**Hand-over after the visit to a screening laboratory**

Two technicians there move samples between plates and tubes by hand, all day. They want an enclosed bench machine for this: a liquid handling workstation with two arms that work at the same time. We expect to sell 300 a year.

**Room**
- At most 1,900 mm wide, on a bench 900 mm deep, with plugs and hoses behind it.
- At most 1,250 mm high closed and 1,650 mm opened, because of a duct.
- At most 350 kg without labware.

**Work**
- At least 40 places for standard labware, 127.76 x 85.48 mm.
- One arm fills all 96 wells of a plate at once (9 mm pitch), 2 to 250 µl each, at 30 places or more. It picks up and drops disposable tips by itself. Seating takes 8 N a tip.
- The other arm serves eight wells or tubes at once, at 20 places or more. Each channel has its own depth and its own volume, up to 800 µl. Pitch is 9 mm in plates and 18 mm in tube racks. These channels are washed and reused.
- Plates of up to 300 g go from any place to any other, and can be turned end for end.

**People**
- The operator sees the work, opens the front with one hand (50 N at most), and it stays where it is left.
- If someone opens it during a run, the arms must be at rest before a hand can reach them.
- The machine's state can be read from every side of the room.

**Surroundings**
- 10 to 30 °C indoors. All outer surfaces and the deck are wiped with 70% ethanol.
- Mains 100 to 240 V, through a standard C14 inlet.

## Design

## What the brief fixes

The largest force comes from the tips: 96 x 8 N = 768 N, pushed down by one arm and returned through its rails. It can act at the front row of plates, far from any support at the back. The other hard limits are the duct above, the number of places, and the demand that both arms work together.

## Two arms on shared rails

One wide carriage with both tools is the simpler machine. The two arms are 360 and 240 mm wide, so a joined carriage would be 600 mm and travel about 920 mm in the 1,520 mm available. Two separate arms travel 900 mm each. The reach is nearly the same, but only separate arms can work at once.

An arm carried only at the back would leave the front open. Over the front row the tip force acts 517 mm from the rear rail: 768 N x 0.517 m = 397 N m, trying to roll the carriages off a 15 mm rail. So each arm is a bridge, on two carriages behind and one hung under a front beam.

The bridge has two solid aluminium bars, 25.4 x 50.8 mm and 589 mm long. Loaded in the middle they bend 768 x 589³ / (48 x 69,000 x 555,000) = 0.09 mm. The front beam is softer. With the head over the front row it takes 84% of the force and rises about 0.65 mm at mid-span, taken as a simply supported beam. That happens only while tips are being pressed on.

Belts would need a loop for each arm. One fixed steel rack serves both pinions instead. A pinion of module 1.5 and 20 teeth has a 15 mm pitch radius, so a 1.9 N m motor pushes with up to 127 N.

## Forty-five places and who reaches them

Nine columns at 144 mm and five rows at 97 mm give 45 nests. The row pitch leaves 11.5 mm between plates. A gripper finger with its pad takes 6.8 mm of that, so between neighbours the control opens the hand only 3 mm a side.

Each column is one positioner: an extruded stand under a milled plate with five nests. Two dowels bring it back to its taught place.

## Pressing on and filling 96 tips

A 4 mm plunger for each channel, moved 24.5 mm, displaces 12.57 mm² x 24.5 mm = 308 µl. A 6 mm plunger would need only 11 mm, but 2 µl would then be 0.07 mm of movement instead of 0.16 mm.

All 96 plungers are pressed into one ram, and each runs through an O-ring in its stainless mandrel. Past zero the ram pushes a stripper plate down about 5 mm.

The lift motor is rated 1,200 N against the 768 N. Its screw hangs from a yoke above the pod, so it is in tension while the head presses and cannot buckle. Two 16 mm shafts in long ball bushes guide the head.

## Eight probes that spread

At 9 mm pitch a holder can be only 7.9 mm thick, too short a bearing to run straight. Each holder therefore has a 35 mm ball bush that passes through its neighbours. The bushes take four rods in turn, and a fifth rod stops the holders swinging.

An acetal plate with fanned slots spreads all eight from 9 to 18 mm over 80 mm of travel. The outer slots lean 21°. Half the travel would make that 38° and push the pins much harder sideways.

Each probe has its own vertical drive and its own syringe pump. The syringe draws 33.2 mm² x 30 mm = 995 µl. A wash block at the right has eight wells 50 mm deep, which the probes' own flow fills.

## Moving plates

Each arm carries a gripper on a turning wrist. One pinion between two racks closes both fingers evenly. At 15 N a finger, a 300 g plate needs a friction coefficient of only 2.9 / (2 x 15) = 0.10.

## Enclosure and door

A door hinged at its top edge, 950 mm up, would stand 1,765 mm high when raised. That hits the duct. A door sliding up 520 mm reaches 1,470 mm. Two gas struts of 101 to 112 N balance its estimated 22 kg, and their seal friction should hold it at any height.

A lock on the deck holds the door by a steel key on its lower bar, and a light curtain stands behind it. Lit bars run round all four sides of the roof. The mains parts sit in a covered bay at the rear left, on a steel chassis that draws out backward.

## Processes at 300 a year

- **Frame:** the base is welded from sawn aluminium tube. Posts and beams are sawn and drilled; the seats of the two long rails that carry the arms are milled, so that they are flat and free of paint.
- **Door skin and side covers:** thermoformed ABS, since 300 parts of this size do not justify injection tools. This asks for one 4 mm wall, 3° draft and large radii.
- **Sheet parts:** laser-cut and bent, with an inner radius of one thickness.
- **Head plates:** each 96-hole pattern is milled in one set-up, so that the plates line up.
- **Mandrels:** turned, 28,800 a year.
- **Roof rims and light covers:** extruded, one section each.
- **Panes:** glass, cut and drilled before it is toughened. Where they are screwed, nylon sleeves keep the screws off the glass. The back pane is a sheet part.

Rails, motors, actuators, pumps, struts, sensors, the door lock and the power supply are bought.

## Order of assembly

Base, deck and posts come first, then the electrical bay, door rails, pumps, lower rear beam with rail and rack, and positioners. The finished arms are lowered in from above. Only then can the front beam go on, because the arms hang beneath it. Upper rear beam, sill, door, roof, chassis, back pane and side covers follow.

## Check against the brief

- **Size:** met. 1,700 mm wide (1,900 allowed), 810 deep (900), 1,120 high closed (1,250) and 1,470 open (1,650). 90 mm of bench is left for plugs and hoses.
- **Mass:** met, 302 kg of at most 350. Solid posts and bars are simple to make but heavy.
- **Places:** met, 45 for the 40 asked.
- **Both arms at once:** met, with their middles at least 320 mm apart.
- **96 channels:** 308 µl against 250 and 35 places against 30, met. Seating force met, 1,200 N against 768 N. Accuracy at 2 µl is to be tested.
- **Dropping tips:** to be tested. The stripper stops about 3 mm short of the cone's end and relies on the taper to let go.
- **Eight channels:** met, 995 µl against 800, 9 to 18 mm pitch, 25 places against 20, with every well in reach. Eight tubes at 18 mm span 126 mm, so their rack takes two places. Washing is to be tested.
- **Moving plates:** missed where the next column, on the hand's side, holds anything taller than about 55 mm, because the hand stands over it while it grips. Longer fingers must raise the hand above the tallest rack; their length, and the extra lift to carry a plate over that rack, have to be worked out. Each gripper serves seven columns and they share five, so some moves need a hand-over. Turning end for end is met: the wrist makes half a turn and sets the plate down with the hand on its other side. Grip on wet plates is to be tested. A plate 44 mm high, held under the raised 96-channel head, clears it by about 20 mm, so the control allows this only while the head carries no tips.
- **Seeing the work:** met, through a door window of 1,362 x 441 mm and a window in each side.
- **Door force:** about 41 N by estimate, 30 N of it friction. At 10 °C the struts push about 7 N less, which makes it 48 N against the 50 N allowed. Struts this strong may rub more, so it is to be tested, as is the door's staying put. There is no fall arrest if a strut fails. Each side of the door needs a catch that grips when the door drops, sized for the door's whole weight; a rail has only 29 mm free between its carriages, so the fit must still be checked.
- **Arms at rest before a hand arrives:** met, by the lock. The drives need up to about half a second to brake; a hand at 1.6 m/s covers 0.8 m in that time, and the curtain stands close to the fingers' reach, so alone it would act too late. The lock holds the door shut against 1,300 N until every drive reports that it stands still, and for at least 1 s after the stop. Without power it stays locked. With the pod fully forward, a hand turned at an angle, or one holding a plate end-on to the door, would also cross the beams, so the control bars those poses.
- **State visible from every side:** met, by the lit bars on all four sides of the roof. With the door raised, the front one shows through its window.
- **Ethanol:** missed on the acrylic light covers, which may craze and must be wiped with water. They must become translucent polypropylene, clipped in because tape doesn't hold on it; the clips, and wider gaps for its growth with heat, have to be worked out. Acrylic panes might craze too, so they are toughened glass. That weighs nearly 17 kg more, nearly 5 kg of it in the door. The anodised deck stands ethanol; the paint, and the ABS skins, which can crack where they are under stress, are to be tested with it. The back pane is painted aluminium sheet, since the narrow leg beside its chassis opening would break in glass.
- **Mains:** met, 100 to 240 V through a C14 inlet.
- **10 to 30 °C:** to be tested.

The model below doesn't show three changes yet: the longer fingers, the door's catches and the polypropylene light covers. All hold up its release: the catches because someone could be hurt, the others because the brief asks for them.

design.py (build123d, millimetres) builds the pieces and their assembly, and ends with product, the parts list, where each made piece names the folder of its shop programs. Part 1 of 5:

FILE: design.py
"""Dual-arm liquid handling workstation: a 96-channel head and eight probes, with a gripper on each arm."""
import math
from functools import cache
from typing import NamedTuple

from build123d import *


UP, DOWN, LEFT, RIGHT, FRONT, BACK = (0, 0, 1), (0, 0, -1), (-1, 0, 0), (1, 0, 0), (0, -1, 0), (0, 1, 0)
PITCH = {3: 0.5, 4: 0.7, 5: 0.8, 6: 1, 8: 1.25}
CLEARANCE = {3: 3.4, 4: 4.5, 5: 5.5, 6: 6.6, 8: 9}
CAP, BUTTON, SUNK, SET = "ISO4762", "ISO7380", "ISO10642", "ISO4026"
HEADS = {CAP: {3: 5.5, 4: 7, 5: 8.5, 6: 10, 8: 13}, BUTTON: {3: 5.7, 4: 7.6, 5: 9.5, 6: 10.5}, SUNK: {3: 6.72, 4: 8.96, 5: 11.2, 6: 13.44, 8: 17.92}}


class Screws(NamedTuple):
    """A hole series: like screws, and the seats of their heads."""
    kind: str
    d: int
    length: float
    seats: list

    def on(self, *places):
        return self._replace(seats=[place * seat for place in places for seat in self.seats])


class Pins(NamedTuple):
    """Dowels, pressed so deep into the piece behind their seats, and a slip fit in the piece before them."""
    d: int
    length: float
    sunk: float
    seats: list

    on = Screws.on


class Guide(NamedTuple):
    """A profile rail and its ball carriage."""
    width: float
    height: float
    pitch: float
    screw: int
    sink: float
    top: float
    gap: float
    block: tuple
    holes: tuple
    deep: float

    def rail_screws(self, rail, length):
        return Screws(CAP, self.screw, length, seats(UP, row(self.pitch, int((rail - 12) // self.pitch) + 1), 0, self.height - self.sink))

    def carriage_screws(self, plate, length):
        return Screws(CAP, self.screw, length, seats(UP, pair(self.holes[0] / 2), pair(self.holes[1] / 2), self.top + plate))


class Motor(NamedTuple):
    """A NEMA stepper with its driver and absolute encoder in a cap. Size 23 has a flange with through holes, the others are tapped."""
    side: float
    length: float
    pitch: float
    screw: int
    deep: float
    pilot: float
    shaft: float

    def holes(self, way=UP, z=0):
        return seats(way, pair(self.pitch / 2), pair(self.pitch / 2), z)

    @property
    def flanged(self):
        return self.side > 50

    def screws(self, length, plate=0):
        return Screws(CAP, self.screw, length, self.holes(DOWN, -self.deep) if self.flanged else self.holes(UP, plate))


class Arm(NamedTuple):
    x: float
    width: float
    low: float  # the covers' lower edge, under the side bars' top
    panel: float
    pod_y: float
    gripper_x: float
    drive_x: float
    wrist: float


def pair(half, about=0):
    return (about - half, about + half)


def row(pitch, count, about=0):
    return tuple(about + pitch * (k - (count - 1) / 2) for k in range(count))


def facing(way, at, x_dir=None):
    return Location(Plane(at, x_dir or (BACK if way[0] else RIGHT), way))


def seats(way, *xyz):
    xs, ys, zs = (v if isinstance(v, tuple) else (v,) for v in xyz)
    return [facing(way, (x, y, z)) for x in xs for y in ys for z in zs]


HERE, HALF_TURN = Location(), Rot(0, 0, 180)
DEPTH, HEIGHT = 810, 1120
PLATE, SHEET, PANE = 12.7, 1.9, 5
BAR, TUBE_WALL = 50.8, 6.35
RAIL_WALL, RAIL_SEAT = 7.938, (22, 1.5)  # the wall of the beams that carry the X rails; width and depth of the milled seats
PRESS, SMALL_PRESS, WASHER = 0.025, 0.02, 0.8  # interference in reamed holes, twice their H7, from 4 mm up and up to 3 mm; a lock washer for M3
SLIP = 0.02  # play of a dowel's loose end, a spigot or a bonded seat
PANEL_PLAY, PANE_WASHER = 1, 1  # on the screw holes of plastic panels, which grow with heat; a wide washer for M4
SLEEVE_D, SLEEVE_PLAY = 6, 2  # nylon sleeves keep the screws off the toughened glass; what they add to its screw holes
RAIL_15 = Guide(15, 15, 60, 4, 5.3, 28, 4.3, (61.4, 34), (26, 26), 5)
DRIVER_CAP = 15
NEMA_14, NEMA_17 = Motor(35.2, 34 + DRIVER_CAP, 26, 3, 4, 22, 5), Motor(42.3, 48 + DRIVER_CAP, 31, 3, 4.5, 22, 8)
X_MOTOR, Z_MOTOR = (Motor(56.4, 76 + DRIVER_CAP, 47.14, 5, 5, 38.1, shaft) for shaft in (8, 10))
WRIST_MOTOR = NEMA_14._replace(length=53 + DRIVER_CAP, pilot=28, shaft=26)  # with its gear and output flange
BUFFER_D, BUFFER_H = 20, 20
BUFFER_SCREW, BUMPER_STUD = Screws(CAP, 6, 30, [Pos(0, 0, BUFFER_H)]), Screws(SET, 6, 18, [HERE])
BUFFER_REACH = (RAIL_15.block[0] + BUFFER_D) / 2  # from a carriage's middle to the buffer that stops it

# Base and deck
BASE_Z, BASE_H, BASE_L, BASE_Y, BASE_SLOPE = 25, 88.9, 1530, 360, 15
LEVELLER_X, FOOT_X, FOOT_Y, CROSS_W, CROSS_WALL = 565, 400, 290, 38.1, 9.525
BASE_TUBES = [Pos(0, -BASE_Y, BASE_Z), Pos(0, BASE_Y, BASE_Z) * HALF_TURN]
FOOT_STUDS = Screws(SET, 8, 23, seats(DOWN, 0, pair(FOOT_Y), 0))
HANDLE_SCREWS = Screws(BUTTON, 6, 10, seats(FRONT, pair(30, -LEVELLER_X) + pair(30, LEVELLER_X), -BAR / 2, 14))  # they blank the threads for carrying handles
DECK_LOW = BASE_Z + BASE_H
DECK_Z, DECK_X, DECK_FRONT, DECK_BACK = DECK_LOW + PLATE, 816, -398, 389
DECK_BOLTS = Screws(CAP, 6, 20, seats(UP, row(290, 4), pair(BASE_Y), DECK_Z))

# Positioners: nine columns of five SBS nests
COLUMN_PITCH, ROW_PITCH, ROW_MID = 144, 97, -15  # the pods run 7 or more past the outer nests; 384 wells need 2.25
COLUMNS, ROWS = row(COLUMN_PITCH, 9), row(ROW_PITCH, 5)
STANDS = [Pos(x, ROW_MID, DECK_Z) for x in COLUMNS]
STAND_H, STAND_FOOT, STAND_TOP, STAND_T, STAND_L = 151, 70, 136, 5, 490
NEST_W, NEST_L, NEST, NEST_DEEP, NEST_LEAD, NEST_GAP = 139.7, 500, (128.4, 86.2), 5, 2, 60
NEST_Z = DECK_Z + STAND_H + PLATE - NEST_DEEP
STAND_SCREWS = Screws(CAP, 6, 16, seats(UP, 0, pair(1.5 * ROW_PITCH), STAND_T))
STAND_PINS = Pins(6, 16, 11, seats(UP, 0, pair(232), 0))  # a positioner comes back to its taught place
NEST_SCREWS = Screws(SUNK, 4, 12, seats(UP, pair(57), pair(2 * ROW_PITCH), STAND_H + PLATE - NEST_DEEP - 0.2))
SBS, SBS_TOP, WELL = (127.76, 85.48), (124, 82), 9
WELLS = (WELL, WELL, 12, 8)

# Posts and beams
POST_X, FRONT_POST_Y, REAR_POST_Y = DECK_X - BAR / 2, -296.5, DECK_BACK - BAR / 2
BEAM_Z, BEAM_H, FRONT_BEAM_Y, FRONT_BEAM_L = 850, 76.2, -320, 1625
POST_H, TIE_Z, TIE_H = BEAM_Z - DECK_Z, 797, 25.4
X_BEAM_L, X_BEAM_W, X_BEAM_H, X_BEAM_Y, X_BEAM_TOP = 1520, 101.6, 88.9, 336, 600
FRONT_POSTS, REAR_POSTS = ([Pos(x, y, DECK_Z) for x in pair(POST_X)] for y in (FRONT_POST_Y, REAR_POST_Y))
SHORT_POSTS, SHORT_POST_H = [Pos(x, X_BEAM_Y, DECK_Z) for x in pair((X_BEAM_L - BAR) / 2)], X_BEAM_TOP - X_BEAM_H - DECK_Z
POST_BOLTS = Screws(SUNK, 8, 30, seats(DOWN, pair(13), 0, -PLATE))
FRONT_BEAM_BOLTS, REAR_BEAM_BOLTS, X_BEAM_BOLTS = (Screws(CAP, 8, 20, seats(UP, pair(13), y, z)) for y, z in ((-14, POST_H + RAIL_WALL), (0, POST_H + TUBE_WALL), (0, SHORT_POST_H + RAIL_WALL)))
FRONT_TIE_BOLTS, REAR_TIE_BOLTS = (Screws(SUNK, 6, 60, seats(way, pair(16.5), way[1] * BAR / 2, TIE_Z - DECK_Z)) for way in (FRONT, BACK))
TIE_ENDS = (FRONT_POST_Y + BAR / 2, REAR_POST_Y - BAR / 2)
PORTS_AT, PORTS, PORT_PITCH = facing(FRONT, (0, -BAR / 2, SHORT_POST_H - 48)), (44, 80, 12), 18  # sockets for devices on the deck
PORT_SCREWS = Screws(BUTTON, 3, 20, seats(UP, pair(16), pair(34), PORTS[2]))
BACK_SCREWS = Screws(BUTTON, 4, 12, seats(BACK, 0, BAR / 2 + SHEET + PANE_WASHER, row(280, 3, POST_H / 2)))
BACK_LOW_SCREWS, BACK_TOP_SCREWS = (Screws(BUTTON, 4, 10, seats(BACK, row(400, 3), DECK_BACK + SHEET + PANE_WASHER, z)) for z in (DECK_Z - PLATE / 2, BEAM_Z + BEAM_H / 2))
CURTAIN, CURTAIN_Y, CURTAIN_Z, CURTAIN_T = (13, 440, 20), -342, 235, 3.04  # its beams run just behind the door, 8 before the fingers' furthest reach
CURTAINS = [facing(way, (way[0] * BAR / 2, 0, CURTAIN_Z)) for way in (RIGHT, LEFT)]
CURTAIN_AT = Pos(CURTAIN_Y - FRONT_POST_Y, 0, CURTAIN_T)
CURTAIN_SCREWS, CURTAIN_BAR_SCREWS = Screws(BUTTON, 4, 12, seats(UP, 0, pair(207), CURTAIN_T)), Screws(BUTTON, 4, 10, seats(DOWN, 0, pair(150), -CURTAIN_T))
CAMERA, CAMERA_TILT, CAMERA_SCREWS = (60, 30, 34), 60, Screws(CAP, 3, 35, seats(UP, pair(23), 0, 30))
CAMERAS = seats(FRONT, pair(380), REAR_POST_Y - BAR / 2, BEAM_Z + BEAM_H / 2)

# Side covers, sill and side windows
SKIN, DRAFT, SKIRT_Z, COVER_TOP = 4, 3, 46, 950
COVER_X, COVER_WIDE, COVER_NARROW, COVER_R, COVER_NOSE, COVER_BEVEL = 770, 850, 830, 14, 50, (8, 30)
WINDOW_LOW, WINDOW_HIGH, WINDOW_TOP, WINDOW_R, WINDOW_RIM, WINDOW_SILL, SIDE_PANE = 318, 285, 812, 45, 30, 133, 3
WINDOW_X = DECK_X + SKIN
SIDES = [HERE, HALF_TURN]
WINDOW_SCREWS = Screws(BUTTON, 4, 20, seats(RIGHT, WINDOW_X + SIDE_PANE + SHEET, pair(200), (DECK_Z - PLATE / 2, TIE_Z)))
SILL_SCREWS = Screws(BUTTON, 3, 8, seats(UP, row(400, 4), DECK_FRONT + 7.5, DECK_Z + SHEET))

# Door, from the middle of its face at the floor
DOOR_AT, DOOR_HALF, DOOR_LOW, DOOR_DEEP, DOOR_TRAVEL = Pos(0, -DEPTH / 2, 0), 765, 135, 44, 520
RECESS, RECESS_Z, RECESS_DEEP = (1460, 540), 525, 8
DOOR_WINDOW, DOOR_WINDOW_Z = (1362, 441), 517
GRIP, GRIP_Z, UPPER_BAR_Z = (1264, 48), 193, 772
DOOR_BAR_Y, DOOR_BAR = RECESS_DEEP + SKIN + PANE, (28.575, 25.4)
UPPER_BAR_L, LOWER_BAR_L = 1460, 1430
STILE_Y, STILE_T, STILE_X, STILE_W = DOOR_BAR_Y + DOOR_BAR[0], FRONT_POST_Y - BAR / 2 - RAIL_15.top + DEPTH / 2 - DOOR_BAR_Y - DOOR_BAR[0], 700, 30
UPPER_SCREWS, LOWER_SCREWS = (Screws(BUTTON, 4, 20, seats(FRONT, row(240, 6), y, z)) for y, z in ((RECESS_DEEP, UPPER_BAR_Z), (RECESS_DEEP + PANE, GRIP_Z)))
STILE_SCREWS = Screws(BUTTON, 5, 20, seats(BACK, pair(8), STILE_Y + STILE_T, (GRIP_Z, UPPER_BAR_Z)))
DOOR_CARRIAGE_Z = (185, 275)
DOOR_STOP_Z = (DOOR_CARRIAGE_Z[0] - BUFFER_REACH, DOOR_CARRIAGE_Z[1] + DOOR_TRAVEL + BUFFER_REACH)
DOOR_RAIL_L = 670
DOOR_RAIL = facing(FRONT, (0, -BAR / 2, sum(DOOR_STOP_Z) / 2 - DECK_Z), UP)
DOOR_BUFFERS = seats(FRONT, 0, -BAR / 2, tuple(z - DECK_Z for z in DOOR_STOP_Z))
DOOR_CARRIAGES = [facing(FRONT, (x, STILE_Y + STILE_T + RAIL_15.top, z), UP) for x in pair(POST_X) for z in DOOR_CARRIAGE_Z]
STRUT_X, STRUT_Y, STRUT_PIN_Z, STRUT_EYE, STRUT_BLOCK = UPPER_BAR_L / 2, DOOR_BAR_Y + DOOR_BAR[0] / 2 - DEPTH / 2, 20, 10, (31.75, 19.05, 31.75)
STRUT_L = UPPER_BAR_Z - DECK_Z - STRUT_PIN_Z
STRUT_BLOCKS = [Pos(STRUT_X, STRUT_Y, DECK_Z), Pos(-STRUT_X, STRUT_Y, DECK_Z) * HALF_TURN]
STRUT_PIN = Screws(CAP, 8, 20, [facing(RIGHT, (STRUT_EYE, 0, STRUT_PIN_Z))])
STRUT_BLOCK_SCREWS = Screws(SUNK, 5, 20, seats(DOWN, pair(8, -STRUT_BLOCK[0] / 2), 0, -PLATE))
LOCK_AT, LOCK_Y, LOCK_H = Pos(-640, STILE_Y - DEPTH / 2, DECK_Z), (-22, 9), 40  # in the plane of the lower bar's back, where the key hangs
KEY_T, KEY_LOW, KEY_Z = 2.5, 20, GRIP_Z - DECK_Z
LOCK_SCREWS, KEY_SCREWS = Screws(CAP, 4, 12, seats(UP, (-27, 102), sum(LOCK_Y) / 2, 5)), Screws(BUTTON, 4, 10, seats(BACK, pair(9), KEY_T, KEY_Z))

# Roof, from the middle of its foot
ROOF_AT, ROOF, ROOF_H = Pos(0, 20, BEAM_Z + BEAM_H), (795, 345), HEIGHT - BEAM_Z - BEAM_H
ROOF_POST, RIM_W, RIM_H, RIM_OUT, RIM_WALL, LIGHT, LIGHT_GAP = 38.1, 25.4, 37, 4, 3, (12, 16), 1.5  # the diffusers grow with heat into the gap at each end
WALL_H, WALL_T, ROOF_PANE, RIB, RIB_X = ROOF_H - RIM_H, 2.28, 3, (25.4, 19.05), (-740, *row(350, 4), 740)
ROOF_WINDOWS, ROOF_WINDOW_Z = ((1364, 112, 8), (536, 112, 28)), 77
RIM_L = tuple(2 * (half + RIM_OUT - RIM_W) for half in ROOF)
WALL_L = tuple(2 * (half - ROOF_POST) for half in ROOF)
LONG_SIDES, SHORT_SIDES = ([Rot(0, 0, turn + a) * Pos(0, -half, 0) for a in (0, 180)] for turn, half in ((0, ROOF[1]), (90, ROOF[0])))
ROOF_CORNERS = [Pos(x * ROOF[0], y * ROOF[1]) * Rot(0, 0, 90 * k) for k, (x, y) in enumerate(((-1, -1), (1, -1), (1, 1), (-1, 1)))]
LEAD_HOLE, LEAD_HOLE_D = (12, ROOF_H - 8), 6.5  # for the light's leads: from a rim's end, and height
LEAD_HOLES = [seats(BACK, pair(length / 2 - LEAD_HOLE[0]), RIM_W - RIM_OUT, LEAD_HOLE[1]) for length in RIM_L]
ROOF_SCREWS = Screws(BUTTON, 5, 10, seats(UP, row(400, 4), -9.5, WALL_T))

# Arms, from the middle of their side bars' top
ARM_Z, ARM_FRONT, ARM_BACK, SIDE_BAR, ARM_COVER_TOP = 797, -324.3, 265, (25.4, 50.8), -7
LEFT_ARM, RIGHT_ARM = Arm(-375, 360, 205, 268, 3, -126, 95, 0), Arm(635, 240, 167, 165, -85, -66, -21, 180)
X_LIMITS, X_CARRIAGES, HANGER_X, HANGER_T = (-580, 640), pair(62), -45, 9.525
ARM_FOOT, ARM_FOOT_L, X_BUFFER_H = (88.9, 63.5, 9.525), 200, 36
X_STOPS = (X_LIMITS[0] - (ARM_FOOT_L + BUFFER_D) / 2, X_LIMITS[1] + (ARM_FOOT_L + BUFFER_D) / 2)  # they meet the arms' feet, with the carriages still on the rail
X_RAIL_L, REAR_RAIL_Y, FRONT_RAIL_Y, REAR_RAIL_Z, FRONT_RAIL_Z = 1416, 308, -306, X_BEAM_TOP - RAIL_SEAT[1], BEAM_Z + RAIL_SEAT[1]
REAR_RAIL, FRONT_RAIL = Pos(sum(X_LIMITS) / 2, REAR_RAIL_Y, REAR_RAIL_Z), facing(DOWN, (sum(X_LIMITS) / 2, FRONT_RAIL_Y, FRONT_RAIL_Z))
X_MODULE, X_TEETH, RACK_L, RACK, PINION_Y, BACKLASH = 1.5, 20, 1280, (15.875, 22.225), 336, 0.1
RACK_AT = Pos(sum(X_LIMITS) / 2, PINION_Y + X_MODULE * X_TEETH / 2, REAR_RAIL_Z)
X_SEATS = (REAR_RAIL_Y + (RAIL_SEAT[0] - RAIL_15.width) / 2, RACK_AT.position.Y + RACK[0] - X_MODULE - RAIL_SEAT[0] / 2)  # the rail's front and the rack's back lie against their shoulders
X_BUFFERS, X_BUFFER_SCREW = seats(UP, X_STOPS, X_SEATS[0], REAR_RAIL_Z), Screws(CAP, 6, 45, [Pos(0, 0, X_BUFFER_H)])
RACK_SCREWS = Screws(CAP, 4, 30, seats(UP, row(200, 7), 8, RACK[1]))
ARM_FOOT_Z = REAR_RAIL_Z + RAIL_15.top - ARM_Z
REAR_CARRIAGES = [Pos(x, REAR_RAIL_Y, REAR_RAIL_Z - ARM_Z) for x in X_CARRIAGES]
FRONT_CARRIAGE = facing(DOWN, (HANGER_X, FRONT_RAIL_Y, FRONT_RAIL_Z - ARM_Z))
X_MOTOR_AT, PINION_Z, PINION_W, PINION_HUB = facing(DOWN, (0, PINION_Y, ARM_FOOT_Z + ARM_FOOT[2])), 2.5, 14, (20, 9)
PINION_SET = Screws(SET, 4, 6, [facing(BACK, (0, 9.5, PINION_Z + PINION_HUB[1] / 2))])
END_TOP = FRONT_RAIL_Z - RAIL_15.top - HANGER_T - ARM_Z
FOOT_BOLTS = Screws(CAP, 6, 20, seats(BACK, (-62, -35, 35, 62), ARM_BACK + PLATE + ARM_FOOT[2], ARM_FOOT_Z + 44))
HANGER_SCREWS = Screws(CAP, 5, 20, seats(UP, pair(36, HANGER_X), ARM_FRONT - PLATE / 2, END_TOP + HANGER_T))
Y_RAIL, Y_RAIL_L, Y_SCREW_Z, Y_BUFFER, Y_STOP = facing(UP, (0, ROW_MID, 0), BACK), 510, -12, (16, 10), 4 * RAIL_15.pitch  # the buffers stand on the rail, over its end holes
Y_LIMITS = pair(Y_STOP - (RAIL_15.block[0] + Y_BUFFER[0]) / 2, ROW_MID)
Y_RAIL_SCREWS = RAIL_15.rail_screws(Y_RAIL_L - 2 * RAIL_15.pitch, 16)
Y_BUFFERS, Y_BUFFER_SCREW = seats(UP, 0, pair(Y_STOP, ROW_MID), RAIL_15.height), Screws(BUTTON, 4, 35, [Pos(0, 0, Y_BUFFER[1])])
BAR_BOLTS = Screws(SUNK, 6, 30, [*seats(FRONT, 0, ARM_FRONT - PLATE, (-13, -38)), *seats(BACK, 0, ARM_BACK + PLATE, (-13, -38))])
Y_SCREW_ENDS = Screws(SUNK, 4, 20, [facing(FRONT, (0, ARM_FRONT - PLATE, Y_SCREW_Z)), facing(BACK, (0, ARM_BACK + PLATE, Y_SCREW_Z))])

# Pods, from the underside of their plate
POD_T, POD_HALF, POD_BACK = 15.88, 70, 110
Y_BRACKET, Y_BRACKET_L = (50.8, 63.5, 6.35), 44
Y_MOTOR_AT = facing(BACK, (0, 0, Y_SCREW_Z - RAIL_15.top))
Y_BRACKET_SCREWS = Screws(CAP, 5, 22, seats(UP, pair(12), 32, POD_T))

# Grippers, from the underside of their column
GRIPPER_Z, GRIPPER_TRAVEL = 556 - ARM_Z - RAIL_15.top, (-170, 2)
COLUMN, COLUMN_H, COLUMN_FLOOR, MOTOR_BAY = 57.15, 170, 7, (49, WRIST_MOTOR.length + 15)
MAST_L, MAST_BRACKET, MAST_BRACKET_L, MAST_SCREW_L = 440, (50.8, 76.2, 9.525), 40, 285
MAST, MAST_CARRIAGE = facing(BACK, (0, COLUMN / 2, 307), UP), facing(BACK, (0, COLUMN / 2, POD_T + 33), UP)
MAST_SCREWS = RAIL_15.rail_screws(MAST_L, 20)._replace(seats=RAIL_15.rail_screws(MAST_L, 20).seats[:2]).on(MAST)
MAST_BRACKET_SCREWS = Screws(CAP, 5, 20, seats(UP, pair(10), COLUMN / 2 + RAIL_15.top + 35, POD_T + MAST_BRACKET[2]))
MAST_CARRIAGE_SCREWS, GRIPPER_MOTOR_SCREWS = RAIL_15.carriage_screws(MAST_BRACKET[2], 14).on(MAST_CARRIAGE), NEMA_17.screws(20, POD_T + WASHER)
WRIST_MOTOR_AT, GRIP_DRIVER_AT, GRIP_DRIVER = facing(DOWN, (0, 0, COLUMN_FLOOR)), facing(RIGHT, (COLUMN / 2, 0, 105)), (40, 25, 8)
HAND_X, HAND_Y, HAND_Z, HAND_COVER = 39, pair(53.975 / 2, -11), pair(31.75 / 2, -22), 1.52
JAW_AT, JAW_MODULE, JAW_TEETH, JAW_BAR, JAW_TAIL, JAW_TRAVEL = Pos(0, -20, 0), 0.5, 18, (7.938, 12.7), -20, (-5, 6)  # the pads close to 75.5 and open to 97.5
JAW_PITCH_R, JAW_PIN_X, WAYS_TOP = JAW_MODULE * JAW_TEETH / 2, 28, HAND_Z[0] + JAW_BAR[1] + 0.1
GRIP_MOTOR, GRIP_MOTOR_Z, GRIP_SHAFT_D, GRIP_SHAFT_L, GRIP_POCKET = 12, WAYS_TOP + 2, 3, 10, (-9.5, 31.5)
JAW_Y = JAW_PITCH_R - JAW_MODULE + JAW_BAR[0] / 2
FINGER_T, FINGER_W, FINGER_REACH, FINGER_DROP, FINGER_FOOT = 4.76, 12, 80, -100, (36, 10)  # the soles go down to 0.7 over a nest's floor
PAD, PAD_PITCH = (2, 8, 4), 28  # 40 Shore A, at heel and toe: both bear as the finger springs, and below a lid's skirt
FINGER_X, JAW_Z = SBS[1] / 2 + PAD[0], HAND_Z[0] + 0.05 + JAW_BAR[1] / 2
FINGER_SCREWS, FINGER_PINS = Screws(BUTTON, 4, 12, seats(RIGHT, FINGER_X + FINGER_T, -JAW_Y, JAW_Z)), Pins(2, 10, 5.5, seats(RIGHT, FINGER_X, -JAW_Y, pair(4.3, JAW_Z)))
HAND_SET = Screws(SET, 4, 10, [facing(FRONT, (3, -36, GRIP_MOTOR_Z + GRIP_MOTOR / 2))])
HAND_SCREWS = Screws(BUTTON, 4, 40, [Rot(0, 0, 120 * k) * facing(DOWN, (0, 9, HAND_Z[0] - HAND_COVER)) for k in range(3)])  # into the wrist's flange
HAND_COVER_SCREWS = Screws(BUTTON, 3, 8, seats(DOWN, pair(33), (-20, 8), HAND_Z[0] - HAND_COVER))

# 96-channel head, from the ends of its mandrels
HEAD_X, HEAD_Z = -4, 520 - ARM_Z - RAIL_15.top
HEAD_PLATE, BLOCK_Z, BLOCK_T, SEAL_T, EJECTOR_TOP, EJECTOR_T = (118, 101.6), 26, 25.4, 9.525, 13, 4.76
SEAL_Z = BLOCK_Z + BLOCK_T
MANDREL_D, MANDREL_RIM, MANDREL_BORE, NOZZLE, CONE, SEAL_SEAT = 5.96, (7.8, 3.5), (4.5, 34.6), 2.2, (4.75, 10, 0.07), (6.5, 1.7)
TIP_LOAD = 96 * 8  # newtons, to seat a rack of tips
PLUNGER_D, PLUNGER_Z, RAM_Z, RAM_STROKE = 4, 22.5, 66.5, 24.5  # 308 ul
TOP_Z, HEAD_POST, POST_SEAT, RAM_BORE = RAM_Z + PLATE + RAM_STROKE, (9.42, 2), 3, 9.5
HEAD_TOP = TOP_Z + PLATE
HEAD_TIES, SEAL_PINS = Screws(CAP, 5, 80, seats(UP, pair(48), pair(42.5), HEAD_TOP)), Pins(4, 16, 8, seats(UP, 0, pair(42.5), SEAL_Z))
MOUNT_W, MOUNT_WINDOW, MOUNT_TOP = 76.2, 60, HEAD_TOP + PLATE  # the head comes off its mount by four screws; the dowels let it on one way round only
HEAD_SCREWS, HEAD_PINS = Screws(CAP, 5, 25, seats(UP, pair(44), pair(28), MOUNT_TOP)), Pins(4, 16, 10, seats(DOWN, pair(38), 14, HEAD_TOP))
EJECTOR_RODS, EJECTOR_ROD_L = Screws(SET, 3, 4.5, seats(UP, pair(22.5), pair(42.5), EJECTOR_TOP)), 50
SPRING_D, SPRING_WIRE, SPRING_L = 6, 0.6, EJECTOR_TOP + EJECTOR_ROD_L - SEAL_Z
RAM_MOTOR_AT, HEAD_COVER_T, HEAD_COVER_Z = facing(DOWN, (0, 0, HEAD_TOP)), 1.52, 30
HEAD_COVER_SCREWS = Screws(BUTTON, 3, 8, [facing(way, (way[0] * (HEAD_PLATE[0] / 2 + HEAD_COVER_T), -22, TOP_Z + PLATE / 2)) for way in (LEFT, RIGHT)])
SHAFT_X, SHAFT_D, SHAFT_L, YOKE, LIFT_SCREW_L = pair(47), 16, 388, (118, 19.05, 25.4), 290
BUSH_D, BUSH_L, BUSH_FLANGE = 28, 70, (48, 6)
BUSH_SCREWS = Screws(CAP, 4, 16, [Rot(0, 0, 45 + 90 * k) * Pos(19, 0, BUSH_FLANGE[1]) for k in range(4)])
BUSHES = [Pos(HEAD_X + x, 0, POD_T) for x in SHAFT_X]
YOKE_Z = MOUNT_TOP + SHAFT_L
SHAFT_SCREWS, YOKE_SCREWS = Screws(CAP, 6, 16, seats(DOWN, SHAFT_X, 0, HEAD_TOP + 6.5)), Screws(CAP, 6, 35, seats(UP, SHAFT_X, 0, YOKE_Z + YOKE[2]))
HEAD_TRAVEL = (POD_T + BUSH_FLANGE[1] - HEAD_Z - YOKE_Z, 2)

# Eight probes on the right pod, spread by a slotted cam plate
CHANNELS, SPAN, CAM_TRAVEL, CAM_X, CAM_T, CAM_PIN, CAM_INSERT = 8, (9, 18), 80, 27, 9.525, 4, (5, 8)  # every second probe serves pitches of 18 to 36
SPAN_Z, SPAN_HALF, CHEEK, ROD_D = -112, 69, (pair(BAR / 2, 32), 7.938, 184), 6
HOLDER, HOLDER_X, STEADY_X = (19.05, 7.938, 130), 42, 46
SPAN_BUSH, BUSH_Z = (12, 35), (-55, -40, 40, 55)  # each holder runs on a long ball bush, on the four rods in turn; the steady rod keeps it from swinging
SPAN_RODS = seats(BACK, HOLDER_X, 0, BUSH_Z) + seats(BACK, STEADY_X, 0, 0)
PROBE_X, PROBE_TRAVEL, PROBE_DRIVE, PROBE, PROBE_TIP = 68, (-280, 3), (38, 8.5, 95), (1.6, 0.3, 73), (1.2, 4)
PROBE_ROD_L, PROBE_PORT, TUBE_FLANGE = PROBE_DRIVE[2] + PROBE_TRAVEL[1] - PROBE_TRAVEL[0], (-12, -5), 0.5  # an M6 port with a flat floor
PROBE_NUT = Screws(SET, 6, 7, [facing(DOWN, (0, 0, PROBE_PORT[0] - TUBE_FLANGE))])
SENSOR_AT, SENSOR, SENSOR_SCREWS = Pos(10, -48, POD_T), (70, 36, 14), Screws(CAP, 3, 20, seats(UP, pair(30), 0, 14))
CAM_H, CAM_EAR, CAM_MARGIN = CAM_TRAVEL + 20, 40, 10
CHEEK_SCREWS = Screws(CAP, 4, 25, seats(UP, (14, 50), 0, POD_T))
CHEEKS = [Pos(0, y, 0) for y in pair(SPAN_HALF + CHEEK[1] / 2)]
HOLDER_SCREWS = Screws(SUNK, 3, 25, seats(LEFT, HOLDER_X - HOLDER[0] / 2, 0, pair(22)))
SPAN_MOTOR_AT, SPAN_MOTOR_SCREWS = facing(DOWN, (CAM_X, 0, POD_T)), NEMA_14.screws(20, POD_T + WASHER)

# Wash station, pump bank and electrical bay
WASH_AT, WASH, WASH_POST, WASH_SLEEVE = Pos(RIGHT_ARM.x + PROBE_X, 20, DECK_Z), (63.5, 152.4, 76.2), (19.05, 195), (8, 40)
WASH_FOOT_SCREWS, WASH_SCREWS = Screws(SUNK, 6, 30, seats(DOWN, 0, pair(62), -PLATE)), Screws(CAP, 6, 50, seats(UP, 0, pair(62), WASH_POST[1] + WASH_SLEEVE[1]))
TROUGH, WASH_INSERT, WASH_WELL, WEEP = (40, 100, 57), (19.05, 99.6, 53.975), (6.5, 50), 1
BANK_AT, BANK, BANK_WINDOW = Pos(585, 305, DECK_Z), (220, 76, 375), (200, 330)  # the pumps are plugged and piped through the back pane's window
PUMPS = [Pos(x, SHEET, z) for z in (305, 148) for x in row(46, 4)]
PUMP_SCREWS, PUMP_DEEP, SYRINGE_TRAVEL = Screws(BUTTON, 3, 8, seats(FRONT, 0, -SHEET, (21, -117))), 68, 30
TUBE_PORT, TUBE_PORT_D, DRAIN_X = facing(BACK, (440, DECK_BACK + SHEET, DECK_Z + 30)), 40, 14.5  # for the waste hose and the cameras' leads
DRAIN = Screws(SET, 8, 16, [facing(DOWN, (DRAIN_X, 0, WASH_POST[1]))])
CLIPS, TUBE_Y = [Pos(place.position.X, 0, 357) for place in PUMPS[:4]], -14  # each holds the tubes of two pumps
BANK_SCREWS = Screws(BUTTON, 4, 10, seats(UP, pair(90), -12, SHEET))
GUARD_AT, GUARD = Pos(675, 258, DECK_Z), (230, 18, 285)
BAY_AT, BAY, BAY_NOTCH, LID_OVER = Pos(-640, 258, DECK_Z), (320, 131, 283), (94, 50), 4
RISER, RISER_D = (-780, 300), 28  # the leads leave the bay here, far from the mains parts
FOOT_SCREWS = Screws(BUTTON, 4, 10, seats(UP, pair(90), -11, SHEET))
CHASSIS = (278, 280)  # the bay's back wall: it draws out backward with all that it carries
CHASSIS_AT = Pos(BAY_AT.position.X + (BAY[0] - CHASSIS[0]) / 2 - SHEET, DECK_BACK + SHEET, DECK_Z) * HALF_TURN
CHASSIS_SCREWS, CHASSIS_TIES = Screws(BUTTON, 4, 12, seats(FRONT, pair(100), 0, -PLATE / 2)), Screws(BUTTON, 4, 8, seats(LEFT, -CHASSIS[0] / 2 - SHEET, 15, (60, 240)))
CLINCH = {3: (4.2, 6.3, 1.5), 4: (5.4, 7.9, 2)}  # shank, body and height of the nuts
SUPPLY_AT, SUPPLY, SUPPLY_SCREWS = facing(BACK, (-70, SHEET, 168), DOWN), (215, 115, 30), Screws(BUTTON, 4, 5, seats(DOWN, pair(75), pair(25), -SHEET))  # terminals down; its maker allows no longer screw
BOARD_AT, BOARD, BOARD_HOLES, STANDOFF = facing(BACK, (35, 0, 172), DOWN), (200, 80, 1.6), (row(95, 3), pair(35)), (4.2, 10)
USB_AT, USB_WINDOW = (86, 18), (16, 15)  # the host's socket stands on the board's underside
BOARD_SCREWS = Screws(BUTTON, 3, 6, seats(UP, *BOARD_HOLES, STANDOFF[1] + BOARD[2]))
TERMINAL_Y, TERMINAL_PITCH = -33, 5.08
TERMINALS = {"supply": -85, "pumps": -68, "left": -30, "right": 10}  # x of each first pole
HEADERS = {"door": -85, "curtain": -69, "cameras": -53, "status": 12, "deck": 28}
EARTH_STUDS, COVER_STUD = seats(BACK, pair(35, 30), 0, 38), facing(BACK, (60, 0, 40))
DECK_EARTH, EARTH_SCREW = Pos(-560, 320, DECK_Z), Screws(BUTTON, 4, 10, [Pos(0, 0, 1.3)])
INLET_AT, INLET, INLET_SCREWS = facing(FRONT, (30, 0, 38)), (47.5, 27.5), Screws(BUTTON, 3, 8, seats(UP, 0, pair(20), 3))  # IEC 60320 C14
CHASSIS_NUTS, INLET_NUTS = [seat * facing(DOWN, (0, 0, -2 * SHEET)) for seat in CHASSIS_TIES.seats], [INLET_AT * seat for seat in seats(DOWN, 0, pair(20), -SHEET)]


# Features that many pieces share
def block(x, y, z, mode=Mode.ADD):
    with Locations((min(x), min(y), min(z))):
        Box(*(abs(b - a) for a, b in (x, y, z)), align=Align.MIN, mode=mode)


def rod(d, span, places=(HERE,), mode=Mode.ADD):
    with Locations(*[place * Pos(0, 0, sum(span) / 2) for place in places]):
        Cylinder(d / 2, abs(span[1] - span[0]), mode=mode)


def bore(d, span, places=(HERE,)):
    rod(d, span, places, Mode.SUBTRACT)


def clear(*series, counterbore=0, play=0):
    for s in series:
        bore(CLEARANCE[s.d] + play, (-s.length, 1), s.seats)
        if counterbore:
            bore(math.ceil(HEADS[s.kind][s.d] + 0.5), (0, counterbore), s.seats)
        if s.kind == SUNK:
            r = HEADS[SUNK][s.d] / 2 + 0.5
            with Locations(*[seat * Pos(0, 0, 0.5) for seat in s.seats]):
                Cone(1, r, r - 1, align=(Align.CENTER, Align.CENTER, Align.MAX), mode=Mode.SUBTRACT)


def tap(*series):
    for s in series:
        bore(s.d, (-s.length - 3.5 * PITCH[s.d], 10 * (s.kind == SET)), s.seats)


def pin_seats(pins):
    bore(pins.d - (PRESS if pins.d > 3 else SMALL_PRESS), (-pins.length, 0), pins.seats)


def pin_holes(pins):
    bore(pins.d + SLIP, (0, pins.length), pins.seats)


def motor_seat(motor, place, screws):
    bore(motor.pilot + 0.1, (0, POD_T), [place])
    (tap if motor.flanged else clear)(screws.on(place))


def folded(plane, corners, span, t=SHEET):
    """A strip of sheet along its middle line, bent at an inner radius of one thickness."""
    with BuildPart() as strip:
        with BuildSketch(plane.offset(span[0])):
            with BuildLine():
                FilletPolyline(*corners, radius=1.5 * t)
            trace(line_width=t)
        extrude(amount=span[1] - span[0], dir=plane.z_dir)
    return strip.part


def angle(place, legs, length):
    """Stock angle along x: its corner at the place, its legs along y and z."""
    with BuildPart() as bar:
        block(pair(length / 2), (0, legs[0]), (0, legs[2]))
        block(pair(length / 2), (0, legs[2]), (0, legs[1]))
    return place * bar.part


def tube_along_x(length, y, width, z, wall=TUBE_WALL):
    block(pair(length / 2), pair(width / 2, y), z)
    block(pair(length / 2), pair(width / 2 - wall, y), (z[0] + wall, z[1] - wall), Mode.SUBTRACT)


def gear_outline(module, teeth):
    """Involute teeth of 20 degrees, one of them on +y."""
    pitch, pressure = module * teeth / 2, math.radians(20)
    base, tip, root = pitch * math.cos(pressure), pitch + module, pitch - 1.25 * module
    involute = lambda r: math.tan(a := math.acos(min(base / r, 1))) - a
    half = lambda r: (math.pi * module - BACKLASH) / 4 / pitch + involute(pitch) - involute(r)
    at = lambda r, side: (side * r * math.sin(half(r)), r * math.cos(half(r)))
    with BuildSketch() as tooth:
        with BuildLine():
            for side in (-1, 1):
                Line(at(root - 0.5, side), at(base, side))
                ThreePointArc(at(base, side), at(pitch, side), at(tip, side))
            ThreePointArc(at(tip, -1), (0, tip), at(tip, 1))
            Line(at(root - 0.5, -1), at(root - 0.5, 1))
        make_face()
    with BuildSketch() as gear:
        Circle(root)
        with PolarLocations(0, teeth):
            add(tooth.sketch)
    return gear.sketch


def rack_gaps(module, first, last):
    """Tooth gaps about a pitch line on x, open to -y; gap 0 is at the origin."""
    half = lambda depth: (math.pi * module + BACKLASH) / 4 - depth * math.tan(math.radians(20))
    flanks = [(k * math.pi * module + side * half(depth * module), depth * module) for k in range(first, last + 1) for side, depth in ((-1, -1.1), (-1, 1.25), (1, 1.25), (1, -1.1))]
    with BuildSketch() as gaps:
        Polygon((flanks[0][0], -2 * module), (flanks[-1][0], -2 * module), *flanks[::-1], align=None)
    return gaps.sketch


# Base, deck and frame
def make_base_tube():
    with BuildPart() as tube:
        tube_along_x(BASE_L, 0, BAR, (0, BASE_H))
        with BuildSketch(Plane.XZ.shift_origin((0, 0, BASE_H / 2))):
            Trapezoid(BASE_L, BASE_H, 90 - BASE_SLOPE, rotation=180)
        extrude(amount=BAR, both=True, mode=Mode.INTERSECT)
        tap(HANDLE_SCREWS, DECK_BOLTS.on(BASE_TUBES[0].inverse()))
    return tube.part


def make_cross_tube():
    with BuildPart() as tube:
        with BuildSketch(Plane.XZ.shift_origin((0, 0, BASE_H / 2))):
            Rectangle(CROSS_W, BASE_H)
            offset(amount=-CROSS_WALL, mode=Mode.SUBTRACT)
        extrude(amount=BASE_Y - BAR / 2, both=True)
        tap(FOOT_STUDS)
    return tube.part


def make_deck():
    with BuildPart() as window:
        with BuildSketch():
            RectangleRounded(40, 50, 7)
        extrude(amount=PLATE)
    with BuildPart() as deck:
        block(pair(DECK_X), (DECK_FRONT, DECK_BACK), (DECK_LOW, DECK_Z))
        chamfer(deck.edges().filter_by(Axis.Z).group_by(Axis.Y)[0], 30)
        clear(DECK_BOLTS, POST_BOLTS.on(*FRONT_POSTS, *REAR_POSTS, *SHORT_POSTS), STRUT_BLOCK_SCREWS.on(*STRUT_BLOCKS), WASH_FOOT_SCREWS.on(WASH_AT))
        pin_seats(STAND_PINS.on(*STANDS))
        tap(STAND_SCREWS.on(*STANDS), CHASSIS_SCREWS.on(CHASSIS_AT), SILL_SCREWS, WINDOW_SCREWS.on(*SIDES), BACK_LOW_SCREWS, LOCK_SCREWS.on(LOCK_AT), BANK_SCREWS.on(BANK_AT), FOOT_SCREWS.on(BAY_AT, GUARD_AT), EARTH_SCREW.on(DECK_EARTH))
        with Locations((0, ROW_MID, DECK_LOW)), GridLocations(COLUMN_PITCH / 2, ROW_PITCH, 2 * len(COLUMNS) - 1, len(ROWS)):
            add(window.part, mode=Mode.SUBTRACT)
    return deck.part


def make_front_post():
    with BuildPart() as post:
        block(pair(BAR / 2), pair(BAR / 2), (0, POST_H))
        clear(FRONT_TIE_BOLTS)
        tap(POST_BOLTS, FRONT_BEAM_BOLTS, CURTAIN_SCREWS.on(*CURTAINS), RAIL_15.rail_screws(DOOR_RAIL_L, 16).on(DOOR_RAIL), BUFFER_SCREW.on(*DOOR_BUFFERS))
    return post.part


def make_rear_post():
    with BuildPart() as post:
        block(pair(BAR / 2), pair(BAR / 2), (0, POST_H))
        clear(REAR_TIE_BOLTS)
        tap(POST_BOLTS, REAR_BEAM_BOLTS, BACK_SCREWS)
    return post.part


def make_short_post():
    with BuildPart() as post:
        block(pair(BAR / 2), pair(BAR / 2), (0, SHORT_POST_H))
        tap(POST_BOLTS, X_BEAM_BOLTS, PORT_SCREWS.on(PORTS_AT))
    return post.part


def make_tie():
    with BuildPart() as tie:
        block(pair(BAR / 2), TIE_ENDS, pair(TIE_H / 2, TIE_Z))
        tap(FRONT_TIE_BOLTS.on(Pos(0, FRONT_POST_Y, DECK_Z)), REAR_TIE_BOLTS.on(Pos(0, REAR_POST_Y, DECK_Z)), WINDOW_SCREWS.on(Pos(-POST_X, 0), Pos(POST_X, 0) * HALF_TURN))
    return tie.part


def front_seat():
    """Open toward the back: this rail has no shoulder, and is set parallel by running the arms along it."""
    with BuildSketch(Plane(FRONT_RAIL)) as seat, Locations((0, -RAIL_SEAT[0] / 2)):
        RectangleRounded(X_RAIL_L + RAIL_SEAT[0], 2 * RAIL_SEAT[0], 10)
    return seat.sketch


def make_front_beam():
    with BuildPart() as beam:
        tube_along_x(FRONT_BEAM_L, FRONT_BEAM_Y, BAR, (BEAM_Z, BEAM_Z + BEAM_H), RAIL_WALL)
        extrude(front_seat(), RAIL_SEAT[1], mode=Mode.SUBTRACT)
        clear(FRONT_BEAM_BOLTS.on(*FRONT_POSTS), counterbore=BEAM_H)
        tap(RAIL_15.rail_screws(X_RAIL_L, 16).on(FRONT_RAIL), ROOF_SCREWS.on(ROOF_AT * LONG_SIDES[0]))
    return beam.part


def make_rear_beam():
    with BuildPart() as beam:
        tube_along_x(2 * DECK_X, REAR_POST_Y, BAR, (BEAM_Z, BEAM_Z + BEAM_H))
        clear(REAR_BEAM_BOLTS.on(*REAR_POSTS), counterbore=BEAM_H)
        tap(BACK_TOP_SCREWS, CAMERA_SCREWS.on(*CAMERAS), ROOF_SCREWS.on(ROOF_AT * LONG_SIDES[1]))
    return beam.part


def make_x_beam():
    with BuildPart() as beam:
        tube_along_x(X_BEAM_L, X_BEAM_Y, X_BEAM_W, (X_BEAM_TOP - X_BEAM_H, X_BEAM_TOP), RAIL_WALL)
        for y in X_SEATS:
            block(pair(X_BEAM_L / 2), pair(RAIL_SEAT[0] / 2, y), (REAR_RAIL_Z, X_BEAM_TOP), Mode.SUBTRACT)
        clear(X_BEAM_BOLTS.on(*SHORT_POSTS), counterbore=X_BEAM_H)
        tap(RAIL_15.rail_screws(X_RAIL_L, 16).on(REAR_RAIL), RACK_SCREWS.on(RACK_AT), X_BUFFER_SCREW.on(*X_BUFFERS))
    return beam.part


RACK_GAPS = int(RACK_L / 2 / math.pi / X_MODULE) - 1


def make_x_rack():
    with BuildPart() as rack:
        block(pair(RACK_L / 2), (-X_MODULE, RACK[0] - X_MODULE), (0, RACK[1]))
        extrude(rack_gaps(X_MODULE, -RACK_GAPS, RACK_GAPS), RACK[1], mode=Mode.SUBTRACT)
        clear(RACK_SCREWS)
    return rack.part


def make_stand():
    """A U whose legs flare out under the nest plate."""
    foot, top, low, high = (STAND_FOOT - STAND_T) / 2, STAND_TOP / 2, STAND_T / 2, STAND_H - STAND_T / 2
    with BuildPart() as stand:
        with BuildSketch(Plane.XZ):
            with BuildLine():
                FilletPolyline((0, low), (foot, low), (foot, 90), radius=STAND_T)
                FilletPolyline((foot, 90), (foot, 118), (top - 20, high), (top, high), radius=STAND_T * 2)
            trace(line_width=STAND_T)
            mirror(about=Plane.YZ)
        extrude(amount=STAND_L / 2, both=True)
        clear(STAND_SCREWS)
        pin_holes(STAND_PINS)
        tap(NEST_SCREWS)
    return stand.part


def make_nest_plate():
    """Five SBS nests, with lead-ins, relieved corners and a way for the fingers."""
    top = STAND_H + PLATE
    with BuildPart() as plate:
        block(pair(NEST_W / 2), pair(NEST_L / 2), (STAND_H, top))
        for y in ROWS:
            block(pair(NEST[0] / 2), pair(NEST[1] / 2, y), (top - NEST_DEEP, top), Mode.SUBTRACT)
        chamfer([edge for wire in plate.faces().sort_by(Axis.Z)[-1].inner_wires() for edge in wire.edges()], NEST_LEAD)
        block(pair(NEST_GAP / 2), pair(NEST_L / 2), (top - NEST_DEEP, top), Mode.SUBTRACT)
        bore(7, (top - NEST_DEEP, top), [Pos(x, y + v) for y in ROWS for x in pair(NEST[0] / 2) for v in pair(NEST[1] / 2)])
        bore(8.5, (0, top), STAND_SCREWS.seats)  # for the key, so that a positioner comes off whole
        clear(NEST_SCREWS)
    return plate.part


def make_curtain_bracket():
    bar = pair(CURTAIN[0] / 2, CURTAIN_AT.position.X)
    with BuildPart() as bracket:
        block(bar, pair(CURTAIN[1] / 2 - 3), (0, CURTAIN_T))
        for seat in CURTAIN_SCREWS.seats:
            block((bar[0], 10), pair(10, seat.position.Y), (0, CURTAIN_T))
        fillet(bracket.edges().filter_by(Axis.Z), 3)
        clear(CURTAIN_SCREWS, CURTAIN_BAR_SCREWS.on(CURTAIN_AT))
    return bracket.part


# Covers
def window_outline(grow=0, low=SKIRT_Z + 4):
    half = lambda z: WINDOW_LOW + grow + (WINDOW_HIGH - WINDOW_LOW) * (z - SKIRT_Z) / (WINDOW_TOP - SKIRT_Z)
    top = WINDOW_TOP + grow
    with BuildSketch() as outline:
        Polygon((-half(low), low), (half(low), low), (half(top), top), (-half(top), top), align=None)
        fillet(outline.vertices().group_by(Axis.Y)[-1], WINDOW_R + grow)
    return outline.sketch

def side_body(wall=0):
    """The right side cover as a solid, less a wall; it runs on past its rim and its lower edge."""
    slope = (COVER_WIDE - COVER_NARROW) / (COVER_TOP - SKIRT_Z)
    low, start, front, top = SKIRT_Z - 40, COVER_X - 40, COVER_R - DEPTH / 2, COVER_TOP - COVER_R
    grow = 40 * math.tan(math.radians(DRAFT))
    face = lambda z: COVER_WIDE - COVER_R - slope * (z - SKIRT_Z)
    with BuildPart() as core:
        with BuildSketch(Plane.YZ.offset(start)) as side:
            Polygon((front - grow, low), (grow - front, low), (grow - front, top + grow), (front - grow, top + grow), align=None)
            fillet(side.vertices().group_by(Axis.Y)[-1].sort_by(Axis.X)[0], COVER_NOSE - COVER_R)
        extrude(amount=COVER_WIDE - start, taper=DRAFT)
        split(bisect_by=Plane((face(SKIRT_Z), 0, SKIRT_Z), z_dir=(1, 0, slope)), keep=Keep.BOTTOM)
        a, b = (Vector(face(z), front + 3 + 1.4 * bevel, z) for z, bevel in zip((SKIRT_Z, top), COVER_BEVEL))
        split(bisect_by=Plane(a, z_dir=(b - a).cross(Vector(1, 1.4, 0)) * -1), keep=Keep.BOTTOM)
    with BuildPart() as body:
        add(offset(core.part, COVER_R - wall, mode=Mode.PRIVATE))
        with BuildSketch(Plane.YZ.offset(WINDOW_X - wall)):
            add(window_outline(4 + wall * math.tan(math.radians(40)), low - 40))
        extrude(amount=COVER_WIDE - WINDOW_X + 10, taper=-10, mode=Mode.SUBTRACT)
        block((start, COVER_WIDE + 10), pair(DEPTH), (SKIRT_Z - 15, HEIGHT), Mode.INTERSECT)
        recess = body.edges().filter_by(lambda e: abs(e.center().Y) < WINDOW_LOW + 20 and SKIRT_Z + 100 < e.center().Z < WINDOW_TOP + 20 and e.center().X > DECK_X - 1)
        fillet(recess.filter_by(lambda e: abs((e % 0.5).X) < 0.5 and e.center().X > WINDOW_X + 1), 2.5 * SKIN - wall)
        floor = max(body.faces().filter_by(Plane.YZ).filter_by_position(Axis.X, DECK_X - 1, WINDOW_X + 1), key=lambda face: face.area)
        fillet(floor.edges().filter_by(lambda e: e.center().Z > SKIRT_Z), SKIN + wall)
    return body.part


def side_opening():
    with BuildSketch(Plane.YZ.offset(DECK_X)) as opening:
        add(window_outline(2 - WINDOW_RIM, WINDOW_SILL - 2))
        fillet(opening.vertices().group_by(Axis.Y)[0], 7)
    return opening.sketch


@cache
def make_right_cover():
    with BuildPart() as cover:
        add(side_body())
        add(side_body(SKIN), mode=Mode.SUBTRACT)
        block((COVER_X, COVER_WIDE + 10), pair(DEPTH), (SKIRT_Z, HEIGHT), Mode.INTERSECT)
        extrude(side_opening(), SKIN, mode=Mode.SUBTRACT)
        block((COVER_X, ROOF[0] + 2), pair(ROOF[1] + 22, ROOF_AT.position.Y - 10), (COVER_TOP - 12, HEIGHT), Mode.SUBTRACT)  # room for the roof
        clear(WINDOW_SCREWS, play=PANEL_PLAY)
    return cover.part


def make_left_cover():
    return mirror(make_right_cover(), Plane.YZ)


def make_side_pane():
    with BuildPart() as pane:
        with BuildSketch(Plane.YZ.offset(WINDOW_X)):
            add(window_outline(-1, SKIRT_Z + 50))
        extrude(amount=SIDE_PANE)
        clear(WINDOW_SCREWS, play=SLEEVE_PLAY)
    return pane.part


def make_window_frame():
    with BuildPart() as frame:
        with BuildSketch(Plane.YZ.offset(WINDOW_X + SIDE_PANE)):
            add(window_outline())
            add(window_outline(-WINDOW_RIM, WINDOW_SILL), mode=Mode.SUBTRACT)
        extrude(amount=SHEET)
        clear(WINDOW_SCREWS)
    return frame.part


def make_sill():
    face, top, low = SHEET / 2 - DEPTH / 2, DECK_Z + SHEET / 2, SKIRT_Z + SHEET / 2
    with BuildPart() as sill:
        add(folded(Plane.YZ, [(face + 17, low), (face, low), (face, top), (face + 19, top)], pair(COVER_X - 2)))
        clear(SILL_SCREWS)
    return sill.part


def make_back_pane():
    with BuildPart() as pane:
        block(pair(DECK_X - 12), (DECK_BACK, DECK_BACK + SHEET), (DECK_LOW - 10, BEAM_Z + BEAM_H))
        with BuildSketch(Plane.XZ.offset(-DECK_BACK)):
            with Locations((CHASSIS_AT.position.X, DECK_Z)):
                RectangleRounded(CHASSIS[0] + 16, 2 * BAY[2] + 14, 7)
            with Locations((BANK_AT.position.X, DECK_Z + 15 + BANK_WINDOW[1] / 2)):
                RectangleRounded(*BANK_WINDOW, 7)
        extrude(amount=-SHEET, mode=Mode.SUBTRACT)
        bore(TUBE_PORT_D, (-SHEET, 0), [TUBE_PORT])
        clear(BACK_SCREWS.on(*REAR_POSTS), BACK_LOW_SCREWS, BACK_TOP_SCREWS)
    return pane.part


# Door
def door_body(wall=0):
    """The door as a solid, less a wall; it runs on past its rim and its lower edge."""
    low, past, slope = DOOR_LOW - 15, COVER_NOSE, math.tan(math.radians(DRAFT))
    with BuildPart() as body:
        with BuildSketch(Plane.XY.offset(low)):
            half = lambda y: DOOR_HALF - wall - (DOOR_DEEP - y) * slope
            Polygon((-half(wall), wall), (half(wall), wall), (half(past), past), (-half(past), past), align=None)
        extrude(amount=COVER_TOP - low)
        with BuildSketch(Plane.YZ) as side:
            Polygon((wall, low), (2 * COVER_NOSE, low), (2 * COVER_NOSE, COVER_TOP - wall), (wall, COVER_TOP - wall), align=None)
            fillet(side.vertices().group_by(Axis.Y)[-1].sort_by(Axis.X)[0], COVER_NOSE - wall)
        extrude(amount=DOOR_HALF, both=True, mode=Mode.INTERSECT)
        fillet([e for e in body.edges() if abs(e.center().X) > DOOR_HALF - 10 and e.center().Y < DOOR_DEEP and e.center().Z > low + 1], 4 * SKIN - wall)
        for size, z, deep, corner, lean in ((RECESS, RECESS_Z, RECESS_DEEP, 22, 45), (GRIP, GRIP_Z, RECESS_DEEP + PANE, 23.5, 30)):
            grow = wall * math.tan(math.radians(45 - lean / 2))
            with BuildSketch(Plane((0, wall, z), RIGHT, BACK)):
                RectangleRounded(size[0] + 2 * grow, size[1] + 2 * grow, corner + grow)
            extrude(amount=deep, taper=lean, mode=Mode.SUBTRACT)
            new = body.edges(Select.LAST)
            mouth, floor = (new.filter_by_position(Axis.Y, y - 0.01, y + 0.01) for y in (wall, wall + deep))
            fillet(mouth, 4 * SKIN - wall)
            fillet(body.edges().filter_by(lambda e: any((e.center() - f.center()).length < 0.01 for f in floor)), 2 * SKIN + wall)
    return body.part


def make_door_skin():
    with BuildPart() as skin:
        add(door_body())
        add(door_body(SKIN), mode=Mode.SUBTRACT)
        block(pair(DOOR_HALF + 1), (-1, DOOR_DEEP), (DOOR_LOW, HEIGHT), Mode.INTERSECT)
        with BuildSketch(Plane.XZ.shift_origin((0, 0, DOOR_WINDOW_Z))):
            RectangleRounded(*DOOR_WINDOW, 8)
        extrude(amount=-DOOR_DEEP, mode=Mode.SUBTRACT)
        clear(UPPER_SCREWS, LOWER_SCREWS, play=PANEL_PLAY)
    return skin.part


def make_door_pane():
    with BuildPart() as pane:
        block(pair(DOOR_WINDOW[0] / 2 + 20), (DOOR_BAR_Y - PANE, DOOR_BAR_Y), (DOOR_WINDOW_Z - DOOR_WINDOW[1] / 2 - 20, UPPER_BAR_Z + 14))
        clear(UPPER_SCREWS, play=SLEEVE_PLAY)
    return pane.part


STRUT_TOP_PINS = STRUT_PIN.on(*[DOOR_AT.inverse() * place * Pos(0, 0, STRUT_L) for place in STRUT_BLOCKS])


def door_bar(length, z, *series):
    with BuildPart() as bar:
        block(pair(length / 2), (DOOR_BAR_Y, STILE_Y), pair(DOOR_BAR[1] / 2, z))
        tap(STILE_SCREWS.on(Pos(-STILE_X, 0), Pos(STILE_X, 0)), *series)
    return bar.part


def make_upper_bar():
    return door_bar(UPPER_BAR_L, UPPER_BAR_Z, UPPER_SCREWS, STRUT_TOP_PINS)


def make_lower_bar():
    return door_bar(LOWER_BAR_L, GRIP_Z, LOWER_SCREWS, KEY_SCREWS.on(DOOR_AT.inverse() * LOCK_AT))
